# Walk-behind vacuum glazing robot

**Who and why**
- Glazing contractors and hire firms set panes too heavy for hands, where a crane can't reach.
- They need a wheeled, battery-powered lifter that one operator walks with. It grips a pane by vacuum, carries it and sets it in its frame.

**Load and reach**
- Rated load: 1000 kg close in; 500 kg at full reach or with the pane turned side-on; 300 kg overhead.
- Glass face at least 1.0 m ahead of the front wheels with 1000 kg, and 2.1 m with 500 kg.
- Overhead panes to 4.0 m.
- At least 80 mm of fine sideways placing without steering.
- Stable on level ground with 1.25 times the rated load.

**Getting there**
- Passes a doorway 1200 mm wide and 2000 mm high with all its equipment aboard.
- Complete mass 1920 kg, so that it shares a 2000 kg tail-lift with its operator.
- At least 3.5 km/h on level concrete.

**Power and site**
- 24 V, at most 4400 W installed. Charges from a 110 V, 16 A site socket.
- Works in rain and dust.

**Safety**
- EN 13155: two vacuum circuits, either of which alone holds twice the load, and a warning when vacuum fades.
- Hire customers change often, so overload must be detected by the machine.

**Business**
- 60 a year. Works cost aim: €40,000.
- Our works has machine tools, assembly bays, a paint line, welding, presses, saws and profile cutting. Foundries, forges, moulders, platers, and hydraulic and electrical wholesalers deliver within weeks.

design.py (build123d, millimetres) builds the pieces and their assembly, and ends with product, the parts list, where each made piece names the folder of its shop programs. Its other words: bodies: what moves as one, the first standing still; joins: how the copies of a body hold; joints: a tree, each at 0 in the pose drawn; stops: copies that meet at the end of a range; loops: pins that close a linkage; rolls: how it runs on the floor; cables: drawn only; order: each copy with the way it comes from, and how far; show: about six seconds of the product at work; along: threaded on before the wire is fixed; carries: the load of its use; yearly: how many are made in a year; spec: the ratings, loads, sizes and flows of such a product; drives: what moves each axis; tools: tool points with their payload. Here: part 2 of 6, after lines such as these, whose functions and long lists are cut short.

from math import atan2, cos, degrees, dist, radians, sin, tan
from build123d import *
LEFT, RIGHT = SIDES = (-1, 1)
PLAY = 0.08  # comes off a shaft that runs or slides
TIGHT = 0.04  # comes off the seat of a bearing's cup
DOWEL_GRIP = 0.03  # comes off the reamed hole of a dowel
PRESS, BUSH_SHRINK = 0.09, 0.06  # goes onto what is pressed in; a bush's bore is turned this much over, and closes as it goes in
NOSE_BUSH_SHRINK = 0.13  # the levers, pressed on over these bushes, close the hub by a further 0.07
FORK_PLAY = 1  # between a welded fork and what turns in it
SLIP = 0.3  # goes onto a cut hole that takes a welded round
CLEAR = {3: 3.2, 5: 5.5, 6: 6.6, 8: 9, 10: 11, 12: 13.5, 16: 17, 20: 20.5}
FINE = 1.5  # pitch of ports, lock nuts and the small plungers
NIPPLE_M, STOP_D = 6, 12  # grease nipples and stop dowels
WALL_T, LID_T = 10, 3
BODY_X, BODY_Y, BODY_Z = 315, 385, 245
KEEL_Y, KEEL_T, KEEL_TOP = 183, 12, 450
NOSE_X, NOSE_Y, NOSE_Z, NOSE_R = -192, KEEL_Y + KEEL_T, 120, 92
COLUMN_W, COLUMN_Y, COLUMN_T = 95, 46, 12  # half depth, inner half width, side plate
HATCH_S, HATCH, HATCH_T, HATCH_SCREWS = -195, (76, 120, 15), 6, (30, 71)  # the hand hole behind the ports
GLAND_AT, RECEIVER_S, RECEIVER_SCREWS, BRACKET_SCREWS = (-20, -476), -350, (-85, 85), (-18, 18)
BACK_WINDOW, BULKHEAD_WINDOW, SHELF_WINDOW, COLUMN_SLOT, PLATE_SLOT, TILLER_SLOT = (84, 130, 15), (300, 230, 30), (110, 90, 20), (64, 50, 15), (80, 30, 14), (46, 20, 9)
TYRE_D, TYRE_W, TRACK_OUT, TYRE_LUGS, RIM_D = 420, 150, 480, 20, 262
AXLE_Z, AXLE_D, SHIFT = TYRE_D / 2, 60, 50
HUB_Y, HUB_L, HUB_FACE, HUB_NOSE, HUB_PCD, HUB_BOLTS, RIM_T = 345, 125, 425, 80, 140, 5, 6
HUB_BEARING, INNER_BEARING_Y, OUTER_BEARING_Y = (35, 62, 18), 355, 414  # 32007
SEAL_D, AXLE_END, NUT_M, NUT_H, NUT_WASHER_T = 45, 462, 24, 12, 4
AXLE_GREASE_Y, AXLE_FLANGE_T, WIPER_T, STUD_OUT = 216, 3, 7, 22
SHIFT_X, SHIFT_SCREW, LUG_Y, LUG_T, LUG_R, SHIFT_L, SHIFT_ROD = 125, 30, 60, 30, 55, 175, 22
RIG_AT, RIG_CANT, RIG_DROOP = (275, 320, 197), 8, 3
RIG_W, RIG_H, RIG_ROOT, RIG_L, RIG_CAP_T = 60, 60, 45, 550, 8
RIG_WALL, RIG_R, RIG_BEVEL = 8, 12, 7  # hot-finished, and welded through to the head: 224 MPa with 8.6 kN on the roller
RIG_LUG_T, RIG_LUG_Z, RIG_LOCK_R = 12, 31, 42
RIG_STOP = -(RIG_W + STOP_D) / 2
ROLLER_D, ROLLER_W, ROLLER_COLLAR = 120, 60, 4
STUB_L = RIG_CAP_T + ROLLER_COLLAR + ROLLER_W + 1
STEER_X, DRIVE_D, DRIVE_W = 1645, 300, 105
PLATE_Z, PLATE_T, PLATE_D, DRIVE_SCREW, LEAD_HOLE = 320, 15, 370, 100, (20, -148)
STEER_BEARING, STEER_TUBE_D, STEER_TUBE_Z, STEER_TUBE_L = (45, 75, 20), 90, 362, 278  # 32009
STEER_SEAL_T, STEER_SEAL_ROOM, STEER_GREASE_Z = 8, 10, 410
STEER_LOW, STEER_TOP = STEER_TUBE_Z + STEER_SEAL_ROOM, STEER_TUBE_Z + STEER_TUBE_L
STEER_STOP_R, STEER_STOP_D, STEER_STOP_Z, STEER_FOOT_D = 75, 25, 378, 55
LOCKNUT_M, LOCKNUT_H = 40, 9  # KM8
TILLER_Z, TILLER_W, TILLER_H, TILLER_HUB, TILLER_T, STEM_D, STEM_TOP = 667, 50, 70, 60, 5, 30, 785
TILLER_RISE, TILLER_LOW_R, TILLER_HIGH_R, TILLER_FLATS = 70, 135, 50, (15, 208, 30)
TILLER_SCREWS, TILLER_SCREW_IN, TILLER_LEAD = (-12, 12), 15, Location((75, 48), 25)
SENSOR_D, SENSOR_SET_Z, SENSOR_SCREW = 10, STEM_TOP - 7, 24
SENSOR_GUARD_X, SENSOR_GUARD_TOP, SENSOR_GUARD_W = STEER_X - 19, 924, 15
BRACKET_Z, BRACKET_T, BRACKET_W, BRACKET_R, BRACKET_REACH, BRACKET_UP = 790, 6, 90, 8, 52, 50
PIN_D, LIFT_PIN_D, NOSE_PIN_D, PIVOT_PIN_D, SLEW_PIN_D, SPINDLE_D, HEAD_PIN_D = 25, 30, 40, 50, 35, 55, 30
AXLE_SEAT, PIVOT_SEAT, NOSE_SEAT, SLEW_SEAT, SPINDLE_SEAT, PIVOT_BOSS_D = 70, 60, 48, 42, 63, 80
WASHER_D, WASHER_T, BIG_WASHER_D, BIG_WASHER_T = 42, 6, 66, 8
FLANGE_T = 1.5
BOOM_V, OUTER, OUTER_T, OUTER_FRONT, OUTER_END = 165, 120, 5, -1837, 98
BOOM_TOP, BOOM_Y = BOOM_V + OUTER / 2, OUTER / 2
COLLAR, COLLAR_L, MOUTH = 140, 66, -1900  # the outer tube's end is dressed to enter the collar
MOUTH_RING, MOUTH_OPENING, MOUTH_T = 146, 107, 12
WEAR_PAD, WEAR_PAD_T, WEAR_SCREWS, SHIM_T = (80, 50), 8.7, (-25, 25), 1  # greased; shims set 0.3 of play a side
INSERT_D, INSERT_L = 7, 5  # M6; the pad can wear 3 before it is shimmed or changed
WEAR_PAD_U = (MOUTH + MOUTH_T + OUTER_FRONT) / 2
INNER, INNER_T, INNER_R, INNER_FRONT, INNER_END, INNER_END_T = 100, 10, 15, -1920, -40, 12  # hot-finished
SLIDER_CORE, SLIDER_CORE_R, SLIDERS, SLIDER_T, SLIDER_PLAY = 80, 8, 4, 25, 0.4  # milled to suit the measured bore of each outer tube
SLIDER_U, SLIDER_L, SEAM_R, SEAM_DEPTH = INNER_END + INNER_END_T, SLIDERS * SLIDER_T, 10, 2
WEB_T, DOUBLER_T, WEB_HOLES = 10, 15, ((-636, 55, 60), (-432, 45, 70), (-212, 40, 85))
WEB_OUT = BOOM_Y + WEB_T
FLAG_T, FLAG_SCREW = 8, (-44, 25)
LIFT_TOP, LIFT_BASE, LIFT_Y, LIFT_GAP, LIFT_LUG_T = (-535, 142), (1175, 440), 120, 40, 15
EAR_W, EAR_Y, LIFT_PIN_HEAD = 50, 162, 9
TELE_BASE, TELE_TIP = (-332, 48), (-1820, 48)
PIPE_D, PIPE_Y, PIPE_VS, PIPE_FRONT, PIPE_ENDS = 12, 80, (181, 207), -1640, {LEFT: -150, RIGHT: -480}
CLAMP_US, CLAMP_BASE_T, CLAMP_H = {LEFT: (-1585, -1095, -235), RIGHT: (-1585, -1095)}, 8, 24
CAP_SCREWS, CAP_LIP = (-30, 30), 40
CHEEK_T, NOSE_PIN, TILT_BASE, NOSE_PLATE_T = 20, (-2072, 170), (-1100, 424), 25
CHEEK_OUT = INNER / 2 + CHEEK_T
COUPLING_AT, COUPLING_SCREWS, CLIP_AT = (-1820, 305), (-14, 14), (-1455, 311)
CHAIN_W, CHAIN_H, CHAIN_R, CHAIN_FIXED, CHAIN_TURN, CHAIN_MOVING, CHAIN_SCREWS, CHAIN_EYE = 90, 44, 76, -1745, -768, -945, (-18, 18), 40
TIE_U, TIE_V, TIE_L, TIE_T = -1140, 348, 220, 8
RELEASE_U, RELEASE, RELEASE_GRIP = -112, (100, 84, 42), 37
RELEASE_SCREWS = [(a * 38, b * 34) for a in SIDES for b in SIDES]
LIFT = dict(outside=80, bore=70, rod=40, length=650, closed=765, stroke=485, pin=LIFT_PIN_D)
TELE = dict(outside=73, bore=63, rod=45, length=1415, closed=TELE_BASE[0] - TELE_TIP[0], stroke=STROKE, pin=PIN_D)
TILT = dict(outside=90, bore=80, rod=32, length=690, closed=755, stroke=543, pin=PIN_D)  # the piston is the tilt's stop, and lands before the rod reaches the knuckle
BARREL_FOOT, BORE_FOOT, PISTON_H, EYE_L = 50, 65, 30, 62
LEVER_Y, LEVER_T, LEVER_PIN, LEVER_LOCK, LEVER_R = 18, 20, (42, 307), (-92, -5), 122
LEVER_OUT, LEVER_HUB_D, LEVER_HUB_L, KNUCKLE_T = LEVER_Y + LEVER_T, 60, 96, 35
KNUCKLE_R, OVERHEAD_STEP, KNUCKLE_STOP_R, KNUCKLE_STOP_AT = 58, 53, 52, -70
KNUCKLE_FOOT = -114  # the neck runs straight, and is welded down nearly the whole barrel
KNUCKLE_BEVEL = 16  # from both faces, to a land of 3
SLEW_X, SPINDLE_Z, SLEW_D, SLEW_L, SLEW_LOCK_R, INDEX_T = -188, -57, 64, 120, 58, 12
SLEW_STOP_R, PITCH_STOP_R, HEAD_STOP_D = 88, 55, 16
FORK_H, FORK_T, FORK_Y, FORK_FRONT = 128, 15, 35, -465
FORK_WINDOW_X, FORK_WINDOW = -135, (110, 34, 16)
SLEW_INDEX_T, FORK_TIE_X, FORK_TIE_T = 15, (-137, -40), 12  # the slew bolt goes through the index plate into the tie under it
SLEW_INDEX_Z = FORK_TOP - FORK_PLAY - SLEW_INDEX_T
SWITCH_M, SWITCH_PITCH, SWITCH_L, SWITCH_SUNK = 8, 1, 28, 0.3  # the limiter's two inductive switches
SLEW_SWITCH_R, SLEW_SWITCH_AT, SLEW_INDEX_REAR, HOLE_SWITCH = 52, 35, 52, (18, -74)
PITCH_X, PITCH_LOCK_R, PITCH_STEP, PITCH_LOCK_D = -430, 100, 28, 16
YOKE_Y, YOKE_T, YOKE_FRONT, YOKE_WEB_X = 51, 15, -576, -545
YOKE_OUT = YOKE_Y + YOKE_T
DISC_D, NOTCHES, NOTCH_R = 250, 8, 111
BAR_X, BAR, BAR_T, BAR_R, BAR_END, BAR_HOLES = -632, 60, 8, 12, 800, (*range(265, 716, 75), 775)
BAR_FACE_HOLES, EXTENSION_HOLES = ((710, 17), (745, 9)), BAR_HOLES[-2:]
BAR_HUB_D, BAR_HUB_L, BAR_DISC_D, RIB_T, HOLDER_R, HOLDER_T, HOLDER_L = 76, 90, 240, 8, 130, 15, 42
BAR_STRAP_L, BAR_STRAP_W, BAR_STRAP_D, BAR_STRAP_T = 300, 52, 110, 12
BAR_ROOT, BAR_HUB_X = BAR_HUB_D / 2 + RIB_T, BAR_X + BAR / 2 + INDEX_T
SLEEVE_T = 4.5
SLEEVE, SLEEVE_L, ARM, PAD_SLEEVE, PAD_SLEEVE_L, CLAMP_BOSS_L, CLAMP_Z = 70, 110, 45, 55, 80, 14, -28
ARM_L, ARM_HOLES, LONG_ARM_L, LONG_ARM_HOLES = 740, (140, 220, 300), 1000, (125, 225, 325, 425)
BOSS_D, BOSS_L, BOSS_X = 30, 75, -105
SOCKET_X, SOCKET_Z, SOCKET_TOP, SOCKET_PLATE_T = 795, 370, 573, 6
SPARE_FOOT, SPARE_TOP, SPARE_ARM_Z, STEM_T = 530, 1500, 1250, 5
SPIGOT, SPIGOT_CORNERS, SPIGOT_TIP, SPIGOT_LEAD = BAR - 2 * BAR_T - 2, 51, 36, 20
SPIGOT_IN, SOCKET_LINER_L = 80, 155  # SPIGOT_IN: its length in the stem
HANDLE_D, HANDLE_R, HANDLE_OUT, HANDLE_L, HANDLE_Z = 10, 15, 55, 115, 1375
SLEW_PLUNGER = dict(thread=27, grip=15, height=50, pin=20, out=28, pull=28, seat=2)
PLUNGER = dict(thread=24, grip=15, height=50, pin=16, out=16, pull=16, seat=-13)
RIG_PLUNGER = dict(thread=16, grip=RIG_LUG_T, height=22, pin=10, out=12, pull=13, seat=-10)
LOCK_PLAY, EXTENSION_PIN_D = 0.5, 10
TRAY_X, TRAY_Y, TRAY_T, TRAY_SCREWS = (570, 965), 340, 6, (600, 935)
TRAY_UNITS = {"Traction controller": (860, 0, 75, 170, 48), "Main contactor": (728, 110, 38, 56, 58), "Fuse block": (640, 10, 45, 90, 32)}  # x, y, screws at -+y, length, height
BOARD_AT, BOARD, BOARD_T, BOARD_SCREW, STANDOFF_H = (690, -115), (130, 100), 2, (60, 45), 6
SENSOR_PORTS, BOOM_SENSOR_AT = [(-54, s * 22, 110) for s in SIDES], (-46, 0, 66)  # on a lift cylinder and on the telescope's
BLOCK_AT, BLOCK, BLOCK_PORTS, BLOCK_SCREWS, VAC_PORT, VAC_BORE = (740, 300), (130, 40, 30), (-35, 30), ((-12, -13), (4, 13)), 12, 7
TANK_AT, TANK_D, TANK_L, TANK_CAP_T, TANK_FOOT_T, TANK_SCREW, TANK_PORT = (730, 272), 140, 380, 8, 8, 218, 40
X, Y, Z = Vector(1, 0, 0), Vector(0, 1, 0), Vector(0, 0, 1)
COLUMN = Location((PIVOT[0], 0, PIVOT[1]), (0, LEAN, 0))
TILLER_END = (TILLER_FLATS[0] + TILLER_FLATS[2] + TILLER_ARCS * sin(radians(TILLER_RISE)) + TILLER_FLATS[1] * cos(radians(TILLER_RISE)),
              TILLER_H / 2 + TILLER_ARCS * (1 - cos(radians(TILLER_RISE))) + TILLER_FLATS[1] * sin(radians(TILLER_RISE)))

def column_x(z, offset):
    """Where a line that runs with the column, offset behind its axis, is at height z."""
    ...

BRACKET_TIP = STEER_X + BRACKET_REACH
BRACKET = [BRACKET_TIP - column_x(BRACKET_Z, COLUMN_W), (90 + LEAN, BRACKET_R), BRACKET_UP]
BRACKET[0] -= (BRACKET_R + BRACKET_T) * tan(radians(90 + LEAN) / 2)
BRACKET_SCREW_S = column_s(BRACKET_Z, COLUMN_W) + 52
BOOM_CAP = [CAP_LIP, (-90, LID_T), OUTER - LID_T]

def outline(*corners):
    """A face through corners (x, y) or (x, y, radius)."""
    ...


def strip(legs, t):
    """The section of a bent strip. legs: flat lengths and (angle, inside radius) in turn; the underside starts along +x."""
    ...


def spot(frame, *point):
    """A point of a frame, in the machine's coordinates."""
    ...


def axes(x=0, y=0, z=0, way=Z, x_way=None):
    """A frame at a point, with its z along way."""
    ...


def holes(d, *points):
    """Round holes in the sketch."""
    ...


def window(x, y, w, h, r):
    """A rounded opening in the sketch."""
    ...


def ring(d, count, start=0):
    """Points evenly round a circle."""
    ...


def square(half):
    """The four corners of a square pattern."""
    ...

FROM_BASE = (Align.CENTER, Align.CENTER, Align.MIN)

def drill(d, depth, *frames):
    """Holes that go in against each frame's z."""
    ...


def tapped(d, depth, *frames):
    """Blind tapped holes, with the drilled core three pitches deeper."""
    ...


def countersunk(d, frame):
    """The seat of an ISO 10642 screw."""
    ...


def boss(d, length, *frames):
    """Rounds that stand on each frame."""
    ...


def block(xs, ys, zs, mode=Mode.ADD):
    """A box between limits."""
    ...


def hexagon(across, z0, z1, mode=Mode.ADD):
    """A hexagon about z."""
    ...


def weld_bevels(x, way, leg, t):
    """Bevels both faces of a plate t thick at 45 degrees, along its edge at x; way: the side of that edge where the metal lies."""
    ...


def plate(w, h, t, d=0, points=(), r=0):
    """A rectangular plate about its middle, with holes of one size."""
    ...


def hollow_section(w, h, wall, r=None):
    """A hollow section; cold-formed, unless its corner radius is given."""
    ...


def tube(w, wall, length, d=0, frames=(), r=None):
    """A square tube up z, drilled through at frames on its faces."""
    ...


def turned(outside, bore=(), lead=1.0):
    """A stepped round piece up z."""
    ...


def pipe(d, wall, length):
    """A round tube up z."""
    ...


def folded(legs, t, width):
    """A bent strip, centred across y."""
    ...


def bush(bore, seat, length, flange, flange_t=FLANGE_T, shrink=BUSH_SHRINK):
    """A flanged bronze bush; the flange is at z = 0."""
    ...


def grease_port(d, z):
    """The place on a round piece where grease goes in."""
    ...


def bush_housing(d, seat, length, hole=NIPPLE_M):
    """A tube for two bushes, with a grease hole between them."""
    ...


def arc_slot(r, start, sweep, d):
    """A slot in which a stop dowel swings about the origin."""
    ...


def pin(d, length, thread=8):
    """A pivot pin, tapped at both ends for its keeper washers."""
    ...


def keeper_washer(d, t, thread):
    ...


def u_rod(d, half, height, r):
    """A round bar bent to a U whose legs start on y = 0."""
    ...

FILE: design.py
# Outriggers

def rig_lug(underside, plunger):
    """A lug that lies in the corner between keel and front wall, and is welded to both from above and below."""
    back, reach = BODY_X - RIG_AT[0], (RIG_AT[1] - NOSE_Y + underside * sin(radians(RIG_CANT))) / cos(radians(RIG_CANT))
    with BuildPart() as part:
        with BuildSketch():
            add(outline((back, reach), (-50, reach), (-50, -50, 14), (back, -50, 38)))
            holes(PIN_D, (0, 0))
            holes(STOP_D if plunger else STOP_D - DOWEL_GRIP, (RIG_STOP, RIG_STOP))
            if plunger:
                holes(RIG_PLUNGER["thread"], (0, RIG_LOCK_R))
        extrude(amount=RIG_LUG_T)
    return part.part


def make_upper_rig_lug():
    return rig_lug(RIG_LUG_Z, True)


def make_lower_rig_lug():
    return rig_lug(-RIG_LUG_Z - RIG_LUG_T, False)


def make_rig_head(bevelled=True):
    half = RIG_W / 2
    with BuildPart() as part:
        with BuildSketch():
            Circle(RIG_LOCK_R + 13)
            add(outline((-60, -half), (RIG_ROOT - RIG_BEVEL, -half), (RIG_ROOT, RIG_BEVEL - half), (RIG_ROOT, half - RIG_BEVEL), (RIG_ROOT - RIG_BEVEL, half),
                        (half, half), (10, 60), (-60, 60)), mode=Mode.INTERSECT)
        extrude(amount=RIG_H)
        if bevelled:
            weld_bevels(RIG_ROOT, -1, RIG_BEVEL, RIG_H)
        drill(PIN_D, RIG_H, axes(z=RIG_H))
        drill(RIG_PLUNGER["pin"] + LOCK_PLAY, RIG_H, axes(0, RIG_LOCK_R, RIG_H), axes(-RIG_LOCK_R, 0, RIG_H))
    return part.part


def make_rig_tube():
    with BuildPart() as part:
        extrude(Plane.YZ.offset(-10) * hollow_section(RIG_W, RIG_H, RIG_WALL, RIG_R), RIG_L + 10)
        split(bisect_by=Plane.YZ.rotated((0, -RIG_DROOP, 0)))
    return part.part


def make_rig_cap():
    return plate(RIG_W, RIG_H, RIG_CAP_T, PIN_D + SLIP, [(0, 0)], 10)


def make_roller_stub():
    with BuildPart() as part:
        add(turned([(PIN_D - PLAY, RIG_CAP_T), (34, ROLLER_COLLAR), (PIN_D - 0.2, ROLLER_W + 1)]))
        tapped(8, 20, axes(z=STUB_L))
    return part.part


def make_roller():
    with BuildPart() as part:
        with BuildSketch(Plane.XZ):
            add(outline((PIN_D / 2, 0), (ROLLER_D / 2, 0, 10), (ROLLER_D / 2, ROLLER_W, 10), (PIN_D / 2, ROLLER_W)))
        revolve(axis=Axis.Z)
    return part.part


# Steering

def make_steering_tube():
    seat, depth = STEER_BEARING[1] - TIGHT, STEER_BEARING[2] + STEER_SEAL_ROOM
    with BuildPart() as part:
        add(turned([(STEER_TUBE_D, STEER_TUBE_L)], [(seat, depth), (68, STEER_TUBE_L - 2 * depth), (seat, depth)]))
        drill(NIPPLE_M, STEER_TUBE_D / 2, grease_port(STEER_TUBE_D, STEER_GREASE_Z - STEER_TUBE_Z))
    return part.part


def make_seal_sleeve():  # carries the upper seal's lip, and the lock nuts' push onto the cone
    return turned([(STEER_FOOT_D, STEER_SEAL_ROOM)], [(STEER_BEARING[0] + PLAY, STEER_SEAL_ROOM)], 0.5)


def make_steering_stop():
    with BuildPart() as part:
        with BuildSketch():
            add(outline((-75, -95, 20), (-STEER_STOP_D / 2, -95), (-STEER_STOP_D / 2, 95), (-75, 95, 20)))
            holes(STEER_TUBE_D + SLIP, (0, 0))
        extrude(amount=WALL_T)
    return part.part


def make_drive_plate():
    with BuildPart() as part:
        with BuildSketch():
            Circle(PLATE_D / 2)
            holes(STEER_FOOT_D + SLIP, (0, 0))
            holes(STEER_STOP_D + SLIP, (STEER_STOP_R, 0))
            holes(CLEAR[12], *square(DRIVE_SCREW))
            window(*LEAD_HOLE, *PLATE_SLOT)
        extrude(amount=PLATE_T)
    return part.part


def make_steering_shaft():
    top, seat = STEM_TOP - PLATE_Z, STEER_TOP - STEER_LOW - 5
    with BuildPart() as part:
        add(turned([(STEER_FOOT_D, STEER_LOW - PLATE_Z), (STEER_BEARING[0], seat), (LOCKNUT_M, TILLER_Z - STEER_LOW - seat), (STEM_D - PLAY, STEM_TOP - TILLER_Z)]))
        drill(10 - DOWEL_GRIP, STEM_D, axes(0, STEM_D / 2, TILLER_Z + TILLER_H / 2 - PLATE_Z, Y))
        drill(SENSOR_D, 15, axes(z=top))
        drill(6, STEM_D / 2, axes(0, STEM_D / 2, SENSOR_SET_Z - PLATE_Z, Y))
    return part.part


def make_stop_peg():
    with BuildPart() as part:
        Cylinder(STEER_STOP_D / 2, STEER_STOP_Z + WALL_T - PLATE_Z, align=FROM_BASE)
    return part.part


def make_tiller_hub():
    with BuildPart() as part:
        Box(TILLER_HUB, TILLER_W, TILLER_H, align=FROM_BASE)
        drill(STEM_D, TILLER_H, axes(z=TILLER_H))
        drill(10, TILLER_W, axes(0, TILLER_W / 2, TILLER_H / 2, Y))
        drill(8, TILLER_HUB / 2, axes(-TILLER_HUB / 2, 0, TILLER_H / 2, -X))  # its screw takes up the play on the shaft
    return part.part


def tiller_legs(under, over):
    """The tiller's crank for a strip that has so much of the tiller's depth under and over it."""
    return [TILLER_FLATS[0], (TILLER_RISE, TILLER_LOW_R + over), TILLER_FLATS[1], (-TILLER_RISE, TILLER_HIGH_R + under), TILLER_FLATS[2]]


TILLER_TOP, TILLER_BELLY = tiller_legs(TILLER_H - LID_T, 0), tiller_legs(0, TILLER_H - LID_T)


def make_tiller_side():
    with BuildPart() as part:
        with BuildSketch():
            add(strip(tiller_legs(0, 0), TILLER_H))
            holes(CLEAR[6], *[(TILLER_END[0] - TILLER_SCREW_IN, TILLER_END[1] + z) for z in TILLER_SCREWS])
            with Locations(TILLER_LEAD):
                RectangleRounded(*TILLER_SLOT, mode=Mode.SUBTRACT)
        extrude(amount=TILLER_T)
    return part.part


def make_tiller_top():
    return folded(TILLER_TOP, LID_T, TILLER_W - 2 * TILLER_T)


def make_tiller_belly():
    return folded(TILLER_BELLY, LID_T, TILLER_W - 2 * TILLER_T)


def make_sensor_bracket():
    to_piece = (Pos(BRACKET_TIP, 0, BRACKET_Z) * Rot(Z=180)).inverse()
    with BuildPart() as part:
        add(folded(BRACKET, BRACKET_T, BRACKET_W))
        drill(14, BRACKET_T, axes(BRACKET_REACH, 0, BRACKET_T))
        drill(6, BRACKET_T, *[axes(BRACKET_REACH, s * SENSOR_SCREW, BRACKET_T) for s in SIDES])
        drill(CLEAR[8], BRACKET_T, *[to_piece * COLUMN * axes(COLUMN_W + BRACKET_T, y, BRACKET_SCREW_S, X) for y in BRACKET_SCREWS])
    return part.part


def make_bracket_rib():
    low, face = BRACKET_Z + BRACKET_T, COLUMN_W + BRACKET_T
    with BuildPart() as part:
        with BuildSketch():
            add(outline((column_x(low, face) + 14, low), (BRACKET_TIP, low), (BRACKET_TIP, low + 12, 3), (STEER_X, low + 36, 40),
                        (column_x(low + 45, face), low + 45), (column_x(low + 14, face), low + 14)))
        extrude(amount=BRACKET_T)
    return part.part


def make_sensor_guard():
    low, top, w = BRACKET_Z + BRACKET_T, SENSOR_GUARD_TOP, SENSOR_GUARD_W
    face = COLUMN_W + HATCH_T + 1
    with BuildPart() as part:
        with BuildSketch():
            add(outline((SENSOR_GUARD_X - w, low), (SENSOR_GUARD_X, low), (SENSOR_GUARD_X, top, 10), (column_x(top, face), top),
                        (column_x(top - w, face), top - w), (SENSOR_GUARD_X - w, top - w, 4)))
        extrude(amount=w)
    return part.part


# Pins and bushes

def make_long_pin():
    return pin(PIN_D, 2 * WEB_OUT)


def make_rig_pin():
    return pin(PIN_D, 2 * RIG_OUT)


def make_short_pin():
    return pin(PIN_D, 2 * LEVER_OUT)


def make_pitch_pin():
    return pin(PIN_D, 2 * YOKE_OUT)


def make_lift_base_pin():
    return pin(LIFT_PIN_D, LIFT_GAP + 2 * LIFT_LUG_T)


def make_lift_top_pin():
    length = EAR_Y - WEB_OUT + LIFT_PIN_HEAD
    with BuildPart() as part:
        add(turned([(LIFT_PIN_D - PLAY, length - LIFT_PIN_HEAD), (WASHER_D, LIFT_PIN_HEAD)], lead=0.5))
        drill(CLEAR[10], length, axes(z=length))
        countersunk(10, axes(z=length))
    return part.part


def make_nose_pin():
    return pin(NOSE_PIN_D, 2 * CHEEK_OUT, 12)


def make_pivot_pin():
    length = 2 * (WEB_OUT + DOUBLER_T) + FLAG_T + 6
    with BuildPart() as part:
        add(turned([(PIVOT_PIN_D - PLAY, length)]))
        tapped(12, 30, axes(z=length))
    return part.part


def make_pivot_flag():
    with BuildPart() as part:
        with BuildSketch():
            Circle(36)
            add(outline((10, 33), (FLAG_SCREW[0] * 1.75, FLAG_SCREW[1] * 1.75, 14), (-23, -26)))
            holes(PIVOT_PIN_D + SLIP, (0, 0))
            holes(CLEAR[8], FLAG_SCREW)
        extrude(amount=FLAG_T)
    return part.part


def make_pin_washer():
    return keeper_washer(WASHER_D, WASHER_T, 8)


def make_pivot_washer():
    return keeper_washer(BIG_WASHER_D, BIG_WASHER_T, 12)


def make_nose_keeper():
    with BuildPart() as part:
        add(plate(48, 48, WALL_T, CLEAR[12], [(0, 0)], 4))
        countersunk(12, axes(z=WALL_T))
    return part.part


def make_pivot_bush():
    return bush(PIVOT_PIN_D, PIVOT_SEAT, 36, 74)


def make_nose_bush():
    return bush(NOSE_PIN_D, NOSE_SEAT, 36, LEVER_HUB_D, shrink=NOSE_BUSH_SHRINK)


def make_slew_bush():
    return bush(SLEW_PIN_D, SLEW_SEAT, 36, 60, (FORK_H - SLEW_L - FORK_PLAY) / 2)


def make_spindle_bush():
    return bush(SPINDLE_D, SPINDLE_SEAT, 36, 74)


# Boom

def make_outer_tube():
    length = OUTER_END - OUTER_FRONT
    with BuildPart() as part:
        add(tube(OUTER, OUTER_T, length))
        drill(5, OUTER_T, *[axes(x, BOOM_Y, length - CAP_LIP / 2, Y) for x in CAP_SCREWS])
    return part.part


def make_collar():
    with BuildPart() as part:
        add(tube(COLLAR, (COLLAR - OUTER) / 2, COLLAR_L))
        drill(CLEAR[6], (COLLAR - OUTER) / 2, *[Rot(Z=a) * axes(x, COLLAR / 2, WEAR_PAD_U - MOUTH - MOUTH_T, Y) for a in range(0, 360, 90) for x in WEAR_SCREWS])
    return part.part


def make_mouth_ring():  # stiffens the collar; the wear pads lie between it and the outer tube's end, which take their drag
    with BuildPart() as part:
        with BuildSketch():
            RectangleRounded(MOUTH_RING, MOUTH_RING, 22)
            window(0, 0, MOUTH_OPENING, MOUTH_OPENING, INNER_R)
        extrude(amount=MOUTH_T)
    return part.part


def make_wear_pad():
    return plate(*WEAR_PAD, WEAR_PAD_T, INSERT_D, [(x, 0) for x in WEAR_SCREWS])


def make_pad_shim():
    return plate(*WEAR_PAD, SHIM_T, CLEAR[6], [(x, 0) for x in WEAR_SCREWS])


BOOM_HEEL = [(-125, -64), (104, -95, 80), (68, 60, 20)]


def make_boom_web():
    with BuildPart() as part:
        with BuildSketch():
            add(outline((-1595, BOOM_V, 25), (-1585, 76, 25), *BOOM_HEEL, (OUTER_END - 3, BOOM_V - 20), (OUTER_END - 3, BOOM_V)))
            for u, v, d in WEB_HOLES:
                holes(d, (u, v))
            holes(PIVOT_PIN_D, (0, 0))
            holes(PIN_D, TELE_BASE)
            holes(10, LIFT_TOP)
        extrude(amount=WEB_T)
    return part.part


def make_boom_doubler():
    with BuildPart() as part:
        with BuildSketch():
            add(outline(*BOOM_HEEL, (OUTER_END - 3, BOOM_V - 20), (OUTER_END - 3, 153), (-5, 153, 15), (-132, 76, 15)))
            holes(PIVOT_PIN_D, (0, 0))
            holes(8, FLAG_SCREW)
        extrude(amount=DOUBLER_T)
    return part.part


def make_lift_ear():
    foot, inner, outer = LIFT_TOP[1] - 30, LIFT_Y - LIFT_GAP / 2, LIFT_Y + LIFT_GAP / 2
    with BuildPart() as part:
        with BuildSketch():
            add(outline((WEB_OUT, foot), (inner, foot), (inner, 186, 4), (outer, 186, 4), (outer, foot), (EAR_Y, foot), (EAR_Y, 218, 10), (BOOM_Y, 245, 20),
                        (40, 245), (40, BOOM_TOP), (BOOM_Y, BOOM_TOP), (BOOM_Y, BOOM_V + WEB_T), (WEB_OUT, BOOM_V + 2)))
            holes(PIPE_D + 2, *[(PIPE_Y, v) for v in PIPE_VS])
        extrude(amount=EAR_W)
        drill(LIFT_PIN_D, EAR_Y - WEB_OUT, axes(EAR_Y, LIFT_TOP[1], EAR_W / 2, X))
    return part.part


def make_boom_cap():
    with BuildPart() as part:
        add(folded(BOOM_CAP, LID_T, OUTER))
        drill(CLEAR[5], LID_T, *[axes(CAP_LIP / 2, y, LID_T) for y in CAP_SCREWS])
    return part.part


def make_valve_pad():
    return plate(*RELEASE[:2], WALL_T, 6, RELEASE_SCREWS, 5)


def make_chain_pad():
    return plate(30, 70, TIE_T, 6, [(0, y) for y in CHAIN_SCREWS], 3)


def make_clamp_base():
    return plate(30, 40, CLAMP_BASE_T, 6, [(0, 0)], 3)


def make_oil_pipe():
    return pipe(PIPE_D, 1.5, PIPE_ENDS[LEFT] - PIPE_FRONT)


def make_vacuum_pipe():
    return pipe(PIPE_D, 1.5, PIPE_ENDS[RIGHT] - PIPE_FRONT)


def make_inner_tube():
    return tube(INNER, INNER_T, INNER_END - INNER_FRONT, r=INNER_R)


def make_inner_end():
    return plate(INNER - 2, INNER - 2, INNER_END_T, r=INNER_R)


def make_slider():  # a groove in each side clears the tube's weld seam and carries grease
    width = OUTER - 2 * OUTER_T - SLIDER_PLAY
    with BuildPart() as part:
        with BuildSketch():
            RectangleRounded(width, width, OUTER_T + 2)
            holes(2 * SEAM_R, *ring(width + 2 * (SEAM_R - SEAM_DEPTH), 4))
            window(0, 0, SLIDER_CORE + 0.2, SLIDER_CORE + 0.2, SLIDER_CORE_R - 1)
        extrude(amount=SLIDER_T)
    return part.part


def make_slider_core():  # square, so that the sliders take the twist of a slewed pane as well as the 23 kN on the boom's tail
    with BuildPart() as part:
        add(plate(SLIDER_CORE, SLIDER_CORE, SLIDER_L, r=SLIDER_CORE_R))
        tapped(12, 26, axes(z=SLIDER_L))
    return part.part


def make_slider_keeper():
    with BuildPart() as part:
        add(plate(INNER + 2, INNER + 2, WALL_T, CLEAR[12], [(0, 0)], 6))
        countersunk(12, axes(z=WALL_T))
    return part.part


def make_nose_plate():
    return plate(INNER, 130, NOSE_PLATE_T)


def make_cheek():
    with BuildPart() as part:
        with BuildSketch():
            add(outline((-2170, 160, 72), (-2030, 360, 90), (-1150, 370, 22), (-1150, 474, 50), (-1048, 474, 50), (-1046, 262, 100),
                        (-1912, 262, 30), (-1912, 87, 22), (-1783, 87, 37), (-1783, 12, 37), (-1965, 12, 80)))
            holes(28, (-1912, 232), (-1912, 105))
            holes(NOSE_PIN_D, NOSE_PIN)
            holes(PIN_D, TILT_BASE, TELE_TIP)
        extrude(amount=CHEEK_T)
        tapped(6, 12, axes(*CLIP_AT, 0, -Z), *[axes(COUPLING_AT[0] + u, COUPLING_AT[1], 0, -Z) for u in COUPLING_SCREWS])
    return part.part


def make_cheek_tie():
    return plate(TIE_L, INNER, TIE_T, 6, [(CHAIN_MOVING - TIE_U - TIE_L / 2, y) for y in CHAIN_SCREWS], 5)


# Head

def make_lever():
    with BuildPart() as part:
        with BuildSketch():
            add(outline((48, 60, 40), (94, 350, 42), (-48, 350, 60), (-46, 240, 90), (-8, 172, 70), (-28, 85, 40), (-LEVER_R, 35, 35),
                        (-LEVER_R, -LEVER_R, LEVER_R), (18, -LEVER_R, 18), (56, -10, 60)))
            holes(LEVER_HUB_D, (0, 0))
            holes(PIN_D, LEVER_PIN)
            holes(HEAD_PIN_D, LEVER_LOCK)
            holes(SWITCH_M, HOLE_SWITCH)  # the knuckle covers it only in its first hole
            holes(CLEAR[6], (15, 60), (25, 130))  # tooling holes, behind the cheeks
            add(arc_slot(KNUCKLE_STOP_R, KNUCKLE_STOP_AT, -OVERHEAD_STEP, HEAD_STOP_D), mode=Mode.SUBTRACT)
        extrude(amount=LEVER_T)
    return part.part


def make_lever_hub():
    return bush_housing(LEVER_HUB_D + PRESS, NOSE_SEAT, LEVER_HUB_L, NIPPLE_M - 1)


KNUCKLE_FRONT, KNUCKLE_STOP = SLEW_X + SLEW_D / 2, ring(2 * KNUCKLE_STOP_R, 1, KNUCKLE_STOP_AT)[0]
SLEW_SWITCH = ring(2 * SLEW_SWITCH_R, 1, SLEW_SWITCH_AT)[0]

def make_knuckle(bevelled=True):
    front, top = KNUCKLE_FRONT, SLEW_INDEX_Z
    with BuildPart() as part:
        with BuildSketch():
            add(outline((front, top), (-134, top), (-120, 28, 15), (-20, KNUCKLE_R, 55), (KNUCKLE_R, KNUCKLE_R, 50), (KNUCKLE_R, KNUCKLE_FOOT, 90), (front, KNUCKLE_FOOT)))
            holes(LEVER_HUB_D + 0.2, (0, 0))
            holes(HEAD_PIN_D, LEVER_LOCK, spot(Rot(Z=OVERHEAD_STEP), *LEVER_LOCK))
            holes(HEAD_STOP_D - DOWEL_GRIP, KNUCKLE_STOP)
            holes(CLEAR[6], (-50, 15), (-10, -80))  # tooling holes
        extrude(amount=KNUCKLE_T)
        if bevelled:
            weld_bevels(front, 1, KNUCKLE_BEVEL, KNUCKLE_T)
        drill(NIPPLE_M, 8, axes(0, KNUCKLE_R, KNUCKLE_T / 2, Y))
        drill(NIPPLE_M - 1, KNUCKLE_R, axes(0, KNUCKLE_R, KNUCKLE_T / 2, Y))
    return part.part


def make_slew_barrel():
    return bush_housing(SLEW_D, SLEW_SEAT, SLEW_L)


def make_slew_index():
    ear = [(HEAD_STOP_D / 2, SLEW_STOP_R + 10, 2), (26, SLEW_STOP_R + 10, 8), (SLEW_INDEX_REAR, 38, 10)]
    with BuildPart() as part:
        with BuildSketch():
            Circle(SLEW_LOCK_R + 20)
            add(outline((-90, -90), (10, -90), (48, -35), (48, 35), (10, 90), (-90, 90)), mode=Mode.INTERSECT)
            add(outline(*ear, *[(x, -y, r) for x, y, r in reversed(ear)]))
            holes(SLEW_D + SLIP, (0, 0))
            holes(SLEW_PLUNGER["pin"] + LOCK_PLAY, (-SLEW_LOCK_R, 0), (0, SLEW_LOCK_R), (0, -SLEW_LOCK_R))
            holes(SWITCH_M, SLEW_SWITCH)
        extrude(amount=SLEW_INDEX_T)
    return part.part


def fork_plate(plunger):
    front, half = FORK_FRONT - SLEW_X, FORK_Y + FORK_T
    waist = [(-45, 34, 60)] if plunger else []  # the upper plate's neck leaves the slew switch bare at full slew
    edge = [(36, 34, 33), *waist, (-100, half, 60), (front, half, 0)]
    with BuildPart() as part:
        with BuildSketch():
            add(outline(*[(x, -y, r) for x, y, r in reversed(edge)], *edge))
            holes(SLEW_PIN_D, (0, 0))
            if plunger:
                add(Rot(Z=SLEW_SWITCH_AT) * outline((25, -7), (SLEW_SWITCH_R + 5, -7, 4), (SLEW_SWITCH_R + 5, 7, 4), (25, 7)))  # covers the slew switch while the head is straight
                holes(SLEW_PLUNGER["thread"], (-SLEW_LOCK_R, 0))
                holes(HEAD_STOP_D - DOWEL_GRIP, (-SLEW_STOP_R, 0))
            else:
                window(FORK_WINDOW_X, 0, *FORK_WINDOW)
        extrude(amount=FORK_T)
    return part.part


def make_fork_top():
    return fork_plate(True)


def make_fork_bottom():
    return fork_plate(False)


FORK_TIE_HOLE = SLEW_PLUNGER["pin"] + LOCK_PLAY / 2


def make_fork_tie():
    front, rear = FORK_TIE_X
    with BuildPart() as part:
        with BuildSketch():
            add(outline((front, -FORK_Y), (rear, -FORK_Y, 15), (rear, FORK_Y, 15), (front, FORK_Y)))
            holes(FORK_TIE_HOLE, (-SLEW_LOCK_R, 0))
        extrude(amount=FORK_TIE_T)
    return part.part


def make_fork_side():
    with BuildPart() as part:
        with BuildSketch():
            Circle(PITCH_LOCK_R + 42)
            add(outline(*[(x, s * FORK_H / 2) for x, s in ((FORK_FRONT - PITCH_X, -1), (150, -1), (150, 1), (FORK_FRONT - PITCH_X, 1))]), mode=Mode.INTERSECT)
            holes(PIN_D, (0, 0))
            holes(PITCH_LOCK_D, *[ring(2 * PITCH_LOCK_R, 1, k * PITCH_STEP)[0] for k in (-1, 0, 1)])
            add(arc_slot(PITCH_STOP_R, -PITCH_STEP, 2 * PITCH_STEP, HEAD_STOP_D), mode=Mode.SUBTRACT)
        extrude(amount=FORK_T)
    return part.part


def make_slew_pin():
    return turned([(NUT_M, 36), (SLEW_PIN_D - PLAY, FORK_H + 2 * FORK_T - 3), (50, 8)])


def make_yoke_cheek():
    front = YOKE_FRONT - PITCH_X
    with BuildPart() as part:
        with BuildSketch():
            add(outline((front, -58), (PITCH_LOCK_R + 30, -30, 25), (PITCH_LOCK_R + 30, 30, 25), (front, 58)))
            add(outline((front + 24, -27, 8), (-40, -16, 12), (-40, 16, 12), (front + 24, 27, 8)), mode=Mode.SUBTRACT)
            holes(PIN_D, (0, 0))
            holes(PITCH_LOCK_D, (PITCH_LOCK_R, 0))
            holes(HEAD_STOP_D - DOWEL_GRIP, (PITCH_STOP_R, 0))
        extrude(amount=YOKE_T)
    return part.part


def make_yoke_web():
    return plate(2 * YOKE_Y, 100, YOKE_T, SPINDLE_D + SLIP, [(0, 0)])


def make_notched_disc():
    with BuildPart() as part:
        with BuildSketch():
            Circle(DISC_D / 2)
            holes(SPINDLE_D + SLIP, (0, 0))
            with PolarLocations(NOTCH_R + 10, NOTCHES):
                RectangleRounded(20, PLUNGER["pin"] + LOCK_PLAY, 2, mode=Mode.SUBTRACT)
        extrude(amount=INDEX_T)
    return part.part


SPINDLE_X = YOKE_WEB_X + YOKE_T + 10
SPINDLE_SHOULDER = BAR_HUB_X - BAR_HUB_L - FLANGE_T - 0.2


def make_spindle():  # one diameter from the yoke to the front bush: no shoulder where it is bent
    return turned([(SPINDLE_D - PLAY, SPINDLE_X - SPINDLE_SHOULDER), (LOCKNUT_M, 38)])


def make_thrust_washer():
    return turned([(74, 8)], [(LOCKNUT_M + 0.5, 8)], 0.5)


def make_bar_hub():
    return bush_housing(BAR_HUB_D, SPINDLE_SEAT, BAR_HUB_L)


def make_bar_disc():
    with BuildPart() as part:
        with BuildSketch():
            Circle(BAR_DISC_D / 2)
            holes(BAR_HUB_D + SLIP, (0, 0))
        extrude(amount=INDEX_T)
    return part.part


def make_bar_strap():  # ties the two half bars together in front of the hub, as the disc does behind it
    half = [(BAR_STRAP_W / 2, -BAR_STRAP_L / 2, 6), (BAR_STRAP_W / 2, -100, 60), (BAR_STRAP_D / 2, -25, 60)]
    half += [(y, -z, r) for y, z, r in reversed(half)]
    with BuildPart() as part:
        with BuildSketch():
            add(outline(*half, *[(-y, z, r) for y, z, r in reversed(half)]))
            holes(BAR_HUB_D + SLIP, (0, 0))
        extrude(amount=BAR_STRAP_T)
    return part.part


def make_bar_rib():
    half = [(108, BAR / 2), (108, BAR / 2 - 8), (BAR / 2 + 10, -BAR / 2)]
    with BuildPart() as part:
        with BuildSketch():
            add(outline(*[(x, y) for y, x in half], *[(x, -y) for y, x in reversed(half)]))
            holes(14, (0, 0))  # drains the zinc bath
        extrude(amount=RIB_T)
    return part.part


def make_half_bar():
    with BuildPart() as part:
        add(tube(BAR, BAR_T, BAR_END - BAR_ROOT, CLEAR[10], [axes(0, BAR / 2, z - BAR_ROOT, Y) for z in BAR_HOLES], BAR_R))
        for z, d in BAR_FACE_HOLES:
            drill(d, BAR_T, axes(-BAR / 2, 0, z - BAR_ROOT, -X))
    return part.part


def make_plunger_holder():
    return plate(HOLDER_L, 48, HOLDER_T, PLUNGER["thread"], [(0, 0)])


def make_bar_sleeve():
    with BuildPart() as part:
        add(tube(SLEEVE, SLEEVE_T, SLEEVE_L, CLEAR[10], [axes(0, SLEEVE / 2, SLEEVE_L / 2, Y)]))
        drill(CLEAR[10], SLEEVE_T, axes(SLEEVE / 2, 0, SLEEVE_L / 2 + CLAMP_Z, X))
    return part.part


def make_clamp_boss():
    return turned([(24, CLAMP_BOSS_L)], [(10, CLAMP_BOSS_L)], 0.5)


def cross_arm(length, places):
    return tube(ARM, 4, length, CLEAR[10], [axes(ARM / 2, 0, length / 2 + s * y, X) for y in places for s in SIDES])


def make_cross_arm():
    return cross_arm(ARM_L, ARM_HOLES)


def make_long_arm():
    return cross_arm(LONG_ARM_L, LONG_ARM_HOLES)


def make_pad_sleeve():
    return tube(PAD_SLEEVE, SLEEVE_T, PAD_SLEEVE_L, CLEAR[10], [axes(PAD_SLEEVE / 2, 0, PAD_SLEEVE_L / 2, X)])


def make_pad_boss():
    return turned([(BOSS_D, BOSS_L)], [(16.5, BOSS_L)], 0.5)


def make_extension_stem():
    return tube(BAR, STEM_T, SPARE_TOP - SPARE_FOOT, CLEAR[10], [axes(0, BAR / 2, SPARE_ARM_Z - SPARE_FOOT - z, Y) for z in (0, 150, 350, 550)])


def make_extension_spigot():
    reach = SPARE_FOOT - SOCKET_Z
    length = reach + SPIGOT_IN
    with BuildPart() as part:
        Box(SPIGOT, SPIGOT, length, align=FROM_BASE)
        with BuildSketch(Plane.XZ):
            add(outline((0, 0), (SPIGOT_TIP / 2, 0), (SPIGOT_CORNERS / 2, SPIGOT_LEAD), (SPIGOT_CORNERS / 2, length), (0, length)))
        revolve(axis=Axis.Z, mode=Mode.INTERSECT)
        drill(CLEAR[10], SPIGOT, *[axes(0, SPIGOT / 2, reach - (BAR_END - z), Y) for z in EXTENSION_HOLES])
    return part.part


SPIGOT_SLEEVE = BAR - 2 * STEM_T


def make_spigot_sleeve():  # dressed to enter the stem
    return tube(SPIGOT_SLEEVE, (SPIGOT_SLEEVE - SPIGOT) / 2, SPIGOT_IN)


def make_handle():
    return u_rod(HANDLE_D, HANDLE_L / 2, HANDLE_OUT, HANDLE_R)


# Vacuum plant and electrics

def make_tank_shell():
    return pipe(TANK_D, 3, TANK_L)


def tank_cap(port):
    with BuildPart() as part:
        with BuildSketch():
            Circle(TANK_D / 2 - 1)
            if port:
                holes(VAC_PORT, (0, TANK_PORT))
        extrude(amount=TANK_CAP_T)
    return part.part


def make_tank_end():
    return tank_cap(False)


def make_tank_head():
    return tank_cap(True)


def make_tank_foot():
    return plate(2 * TANK_SCREW + 28, 40, TANK_FOOT_T, CLEAR[8], [(s * TANK_SCREW, 0) for s in SIDES], 5)


def make_tray():
    with BuildPart() as part:
        with BuildSketch():
            add(outline((TRAY_X[0], -TRAY_Y, 10), (TRAY_X[1], -TRAY_Y, 10), (TRAY_X[1], TRAY_Y, 10), (TRAY_X[0], TRAY_Y, 10)))
            holes(CLEAR[6], *[(x, s * (KEEL_Y + KEEL_T / 2)) for x in TRAY_SCREWS for s in SIDES])
            holes(6, *[(x, y + s * half) for x, y, half, *_ in TRAY_UNITS.values() for s in SIDES])
            holes(5, *[(BLOCK_AT[0] + x, s * BLOCK_AT[1] + y) for x, y in BLOCK_SCREWS for s in SIDES])
            holes(4.2, *[(BOARD_AT[0] + a * BOARD_SCREW[0], BOARD_AT[1] + b * BOARD_SCREW[1]) for a, b in square(1)])
        extrude(amount=TRAY_T)
    return part.part


def make_vacuum_block():
    length, _, height = BLOCK
    ends = [axes(s * length / 2, 0, height / 2, X * s) for s in SIDES]
    with BuildPart() as part:
        Box(*BLOCK, align=FROM_BASE)
        drill(VAC_PORT - FINE, length, ends[1])
        drill(VAC_PORT, 14, *ends)
        drill(VAC_PORT - FINE, height / 2, *[axes(x, 0, height) for x in BLOCK_PORTS])
        drill(VAC_PORT, 9, *[axes(x, 0, height) for x in BLOCK_PORTS])
        drill(CLEAR[5], height, *[axes(x, y, height) for x, y in BLOCK_SCREWS])
    return part.part


def make_relay_board():
    return plate(*BOARD, BOARD_T, CLEAR[3], [(a * BOARD_SCREW[0], b * BOARD_SCREW[1]) for a, b in square(1)], 3)


# Bought units

def make_tyre():
    r, half, seat = TYRE_D / 2, TYRE_W / 2, RIM_D / 2
    groove = outline((-4, -4), (14, 25), (2, 50), (2, half + 2), (10, half + 2), (10, 52), (23, 25), (5, -4))
    with BuildPart() as part:
        with BuildSketch(Plane.XZ):
            add(outline((seat - 14, 12 - half), (seat, 12 - half), (seat, 6 - half), (165, -half, 60), (r - 2, 6 - half, 14), (r, 0),
                        (r - 2, half - 6, 14), (165, half, 60), (seat, half - 6), (seat, half - 12), (seat - 14, half - 12)))
        revolve(axis=Axis.Z)
        cut = Solid.extrude(Plane.YZ.offset(r - 14) * groove, X * 16)
        add([Rot(Z=(i + k / 2) * 360 / TYRE_LUGS) * Rot(X=180 * k) * cut for i in range(TYRE_LUGS) for k in (0, 1)], mode=Mode.SUBTRACT)
        with Locations(*[Rot(Z=(i + 0.5) * 180 / TYRE_LUGS) * Pos(r, 0) * Rot(X=25 * (-1) ** i) for i in range(2 * TYRE_LUGS)]):
            Box(16, 38, 5, mode=Mode.SUBTRACT)  # the zigzag round the crown
    return part.part


def make_rim():
    seat, half, face = RIM_D / 2, TYRE_W / 2, HUB_FACE - TRACK_OUT + TYRE_W / 2
    with BuildPart() as part:
        with BuildSketch(Plane.XZ):
            add(outline((HUB_NOSE / 2, face), (seat - 22, face), (seat - 20, 6 - half), (seat, 6 - half), (seat, 12 - half), (seat - 14, 12 - half),
                        (seat - 14, half - 12), (seat, half - 12), (seat, half - 5, 2), (seat - 20, half - 5, 8), (seat - 22, half - 30), (seat - 30, half - 34),
                        (seat - 34, face + RIM_T, 6), (HUB_NOSE / 2, face + RIM_T)))
        revolve(axis=Axis.Z)
        drill(CLEAR[12], RIM_T, *[axes(x, y, face + RIM_T) for x, y in ring(HUB_PCD, HUB_BOLTS)])
        boss(12, 5, *[axes(x, y, face + RIM_T) for x, y in ring(HUB_PCD + 20, HUB_BOLTS, 180)])
    return part.part


def taper_ring(size, inner):
    """Cone (inner) or cup of a taper roller bearing; the cone's back face is at z = 0."""
    bore, outside, width = size
    wide, slim = (outside + bore) / 4 + 2, (outside + bore) / 4 - 1
    points = [(bore / 2, 0), (wide, 0), (slim, width), (bore / 2, width)] if inner else [(wide + 0.04, 0), (outside / 2, 0), (outside / 2, width), (slim + 0.04, width)]
    with BuildPart() as part:
        with BuildSketch(Plane.XZ):
            add(outline(*points))
        revolve(axis=Axis.Z)
    return part.part


def make_hub_cone():
    return taper_ring(HUB_BEARING, True)


def make_hub_cup():
    return taper_ring(HUB_BEARING, False)


def make_steering_cone():
    return taper_ring(STEER_BEARING, True)


def make_steering_cup():
    return taper_ring(STEER_BEARING, False)


def make_hub_seal():
    return pipe(HUB_BEARING[1], (HUB_BEARING[1] - SEAL_D) / 2, 8)


def make_steering_seal():
    return pipe(STEER_BEARING[1], (STEER_BEARING[1] - STEER_FOOT_D) / 2, STEER_SEAL_T)


def make_axle_wiper():  # its lip is drawn free, 0.7 into the axle
    return pipe(AXLE_SEAT, (AXLE_SEAT - AXLE_D) / 2 + 0.7, WIPER_T)


def make_locknut():
    with BuildPart() as part:
        with BuildSketch():
            Circle(29)
            holes(LOCKNUT_M, (0, 0))
            with PolarLocations(29, 4):
                Rectangle(5, 6, mode=Mode.SUBTRACT)
        extrude(amount=LOCKNUT_H)
    return part.part


def make_drive_housing():
    axle, inner = DRIVE_D / 2, DRIVE_W / 2 + 4
    with BuildPart() as part:
        with BuildSketch(Plane.XY.offset(PLATE_Z - 16)):
            RectangleRounded(2 * DRIVE_SCREW + 36, 2 * DRIVE_SCREW + 36, 22)
            holes(12, *square(DRIVE_SCREW))
        extrude(amount=16)
        for y, t in ((-inner, 55), (inner + 26, 26)):
            with BuildSketch(Plane.XZ.offset(-y)):
                add(outline((-82, PLATE_Z - 16), (-112, axle - 112, 100), (112, axle - 112, 100), (82, PLATE_Z - 16)))
            extrude(amount=t)
        with BuildSketch(Plane.XY.offset(axle)):
            add(outline((0, -inner), (40, -inner), (40, inner), (126, inner), (126, 85, 4), (104, 92), (98, 130, 20), (62, 175, 18), (0, 175)))
        revolve(axis=Axis((0, 0, axle), Y))
        boss(16, 14, *[axes(x, 82, axle + z, Y) for x, z in ring(228, 8, 22.5)])
    return part.part


def make_drive_motor():
    with BuildPart() as part:
        add(turned([(170, 18), (150, 72), (140, 10)], lead=3))
        boss(12, 86, *[axes(x, y, 0) for x, y in ring(154, 4, 45)])
        block((-32, 32), (70, 88), (25, 72))
    return part.part


def make_drive_brake():
    return turned([(120, 10), (112, 12), (44, 4)], lead=2)


def make_drive_wheel():
    with BuildPart() as part:
        with BuildSketch(Plane.XZ):
            add(outline((40.05, -DRIVE_W / 2 - 3.8), (70, -DRIVE_W / 2 - 3.8), (70, -DRIVE_W / 2), (DRIVE_D / 2, -DRIVE_W / 2, 7),
                        (DRIVE_D / 2, DRIVE_W / 2, 7), (70, DRIVE_W / 2), (70, DRIVE_W / 2 + 3.8), (40.05, DRIVE_W / 2 + 3.8)))
        revolve(axis=Axis.Z)
    return part.part


def make_tiller_head():
    inner_w, inner_h = TILLER_W - 2 * TILLER_T - 0.1, TILLER_H - 2 * LID_T - 0.4
    with BuildPart() as part:
        for x, w, h, z in ((0, TILLER_W + 6, TILLER_H + 4, 0), (45, 78, 84, 4), (120, 108, 92, 6), (212, 108, 88, 8)):
            with BuildSketch(Plane.YZ.offset(x)):
                with Locations((0, z)):
                    RectangleRounded(w, h, 16)
        loft(ruled=True)
        block((-28, 0), (-inner_w / 2, inner_w / 2), (-inner_h / 2, inner_h / 2))
        drill(6, inner_w, *[axes(-TILLER_SCREW_IN, inner_w / 2, z, Y) for z in TILLER_SCREWS])
        boss(34, 14, *[axes(62, s * 19, 38) for s in SIDES])
        for s in SIDES:
            with BuildLine() as grip:
                FilletPolyline((180, s * 40, 12), (180, s * 100, 12), (176, s * 205, -10), (95, s * 165, -20), (30, s * 10, -12), radius=30)
            with BuildSketch(Plane((180, s * 40, 12), z_dir=Y)):
                Circle(16)
            sweep(path=grip.line)
    return part.part


def make_belly_button():
    with BuildPart() as part:
        with BuildSketch(Plane.XZ):
            add(outline((212, -34), (236, -30, 16), (246, 56, 24), (150, 58), (150, 53), (212, 53)))
        extrude(amount=38, both=True)
        boss(5, 44, *[axes(x, -22, z, Y) for x, z in ((239, 0), (240.5, 12), (242, 24))])
    return part.part


def make_butterfly():
    with BuildPart() as part:
        with BuildSketch():
            add(outline((-42, -8, 10), (10, -36, 16), (44, -24, 12), (40, 30, 14), (-30, 32, 14)))
            holes(32.2, (0, 0))
        extrude(amount=26)
    return part.part


def make_angle_sensor():
    with BuildPart() as part:
        with BuildSketch():
            SlotOverall(2 * SENSOR_SCREW + 16, 34, rotation=90)
            holes(CLEAR[6], *[(0, s * SENSOR_SCREW) for s in SIDES])
        extrude(amount=6)
        boss(32, 100, axes())
        boss(10, 112, axes())
        drill(SENSOR_D, 30, axes(way=-Z))
    return part.part


def make_sensor_shaft():
    with BuildPart() as part:
        Cylinder((SENSOR_D - TIGHT) / 2, BRACKET_Z + BRACKET_T + 29.9 - (STEM_TOP - 12), align=FROM_BASE)
    return part.part


def barrel(size, eye_w, valve, pipe_way):
    """A cylinder's barrel up z from its base pin, with its load-holding valve (x, y, z limits) and the pipe to its rod end."""
    r, length, top = size["outside"] / 2, size["length"], BORE_FOOT + PISTON_H + size["stroke"]
    with BuildPart() as part:
        with BuildSketch(Plane.XZ):
            add(outline((-30, -30, 26), (30, -30, 26), (r - 8, BARREL_FOOT), (8 - r, BARREL_FOOT)))
        extrude(amount=18, both=True)
        boss(2 * size["pin"] - 4, eye_w, axes(0, -eye_w / 2, 0, Y))
        boss(size["outside"], length - BARREL_FOOT, axes(z=BARREL_FOOT))
        block(*valve)
        boss(16, valve[2][1] - valve[2][0] + 40, axes(sum(valve[0]) / 2, sum(valve[1]) / 2, valve[2][0] - 20))
        with BuildLine(Plane.XZ) as line:
            FilletPolyline(*[(pipe_way * x, z) for x, z in ((r + 7, valve[2][1] - 5), (r + 7, length - 170), (r + 36, length - 70), (r - 5, length - 42))], radius=14)
        with BuildSketch(Plane((pipe_way * (r + 7), 0, valve[2][1] - 5))):
            Circle(5)
        sweep(path=line.line)
        drill(size["bore"], top - BORE_FOOT, axes(z=top))
        drill(size["rod"] + PLAY, length - top, axes(z=length))
        drill(size["pin"], eye_w, axes(0, eye_w / 2, 0, Y))
    return part.part


def piston_rod(size):
    """The rod and piston down z from the rod's pin."""
    foot = BORE_FOOT - size["closed"]
    with BuildPart() as part:
        boss(size["rod"], -foot - EYE_L, axes(z=foot))
        boss(size["bore"] - PLAY, PISTON_H, axes(z=foot))
    return part.part


def rod_eye(size, d, width):
    with BuildPart() as part:
        boss(d, width, axes(0, -width / 2, 0, Y))
        boss(min(size["rod"] + 2, width), EYE_L - 15, axes(z=-EYE_L))
        drill(size["pin"], width, axes(0, width / 2, 0, Y))
    return part.part


def make_lift_barrel():
    with BuildPart() as part:
        add(barrel(LIFT, LIFT_GAP - FORK_PLAY, ((-72, -36), (-22, 22), (80, 140)), -1))
        drill(VAC_PORT, 9, *[axes(*at, Y * s) for at, s in zip(SENSOR_PORTS, SIDES)])  # into its two chambers, on the cylinder's side of the valve
    return part.part


def make_lift_rod():
    return piston_rod(LIFT)


def make_lift_eye():
    return rod_eye(LIFT, 74, LIFT_GAP - FORK_PLAY)


def make_telescope_barrel():
    with BuildPart() as part:
        add(barrel(TELE, OUTER - FORK_PLAY, ((-150, -33), (-22, 22), (170, 260)), -1))
        boss(24, 12, axes(*BOOM_SENSOR_AT, X))
        drill(VAC_PORT, 9, axes(*BOOM_SENSOR_AT, -X))
    return part.part


def make_telescope_rod():
    return piston_rod(TELE)


def make_telescope_eye():
    return rod_eye(TELE, 56, INNER - FORK_PLAY)


def make_tilt_barrel():
    with BuildPart() as part:
        add(barrel(TILT, INNER - FORK_PLAY, ((41, 81), (-46, 10), (110, 260)), 1))
        boss(20, 8, *[axes(81, -18, z, X) for z in (140, 185, 230)])  # the valve's cartridges
    return part.part


def make_tilt_rod():
    return piston_rod(TILT)


def make_tilt_eye():
    return rod_eye(TILT, 60, 2 * LEVER_Y - FORK_PLAY)


SHIFT_PORTS = (30, 130)


def make_shift_barrel():
    top = 40 + 2 * SHIFT
    with BuildPart() as part:
        add(plate(2 * SHIFT_SCREW + 22, 2 * SHIFT_SCREW + 22, 16, 10, square(SHIFT_SCREW), 6))
        boss(50, SHIFT_L, axes())
        boss(16, 16, *[axes(20, 0, z, X) for z in SHIFT_PORTS])
        drill(40, top - 20, axes(z=top))
        drill(SHIFT_ROD + PLAY, SHIFT_L - top, axes(z=SHIFT_L))
    return part.part


def make_shift_rod():
    foot = 20 + SHIFT - KEEL_Y - LUG_Y
    with BuildPart() as part:
        boss(SHIFT_ROD, -foot, axes(z=foot))
        boss(40 - PLAY, 20, axes(z=foot))
        boss(16, LUG_T + STUD_OUT, axes())
    return part.part


def plunger_body(size):
    with BuildPart() as part:
        boss(size["thread"], size["grip"], axes(way=-Z))
        hexagon(size["thread"] + 4, 0, 8)
        boss(size["thread"] + 4, size["height"], axes())
        drill(size["pin"] + PLAY, size["height"] + size["grip"], axes(z=size["height"]))
        drill(size["pin"] + 3, size["pull"] + 3, axes(z=size["seat"] + size["pull"] + 3))
    return part.part


def plunger_pin(size, lever):
    with BuildPart() as part:
        boss(size["pin"], size["height"] + size["grip"] + size["out"], axes(z=-size["grip"] - size["out"]))
        boss(size["pin"] + 2.8, 3, axes(z=size["seat"]))
        boss(size["thread"] + 4, 14, axes(z=size["height"]))
        if lever:
            boss(7, lever, axes(0, 0, size["height"] + 7, -X))
    return part.part


def make_slew_plunger():
    return plunger_body(SLEW_PLUNGER)


def make_slew_bolt():
    return plunger_pin(SLEW_PLUNGER, 90)


def make_rotation_plunger():
    return plunger_body(PLUNGER)


def make_rotation_bolt():
    return plunger_pin(PLUNGER, 0)


def make_rig_plunger():
    return plunger_body(RIG_PLUNGER)
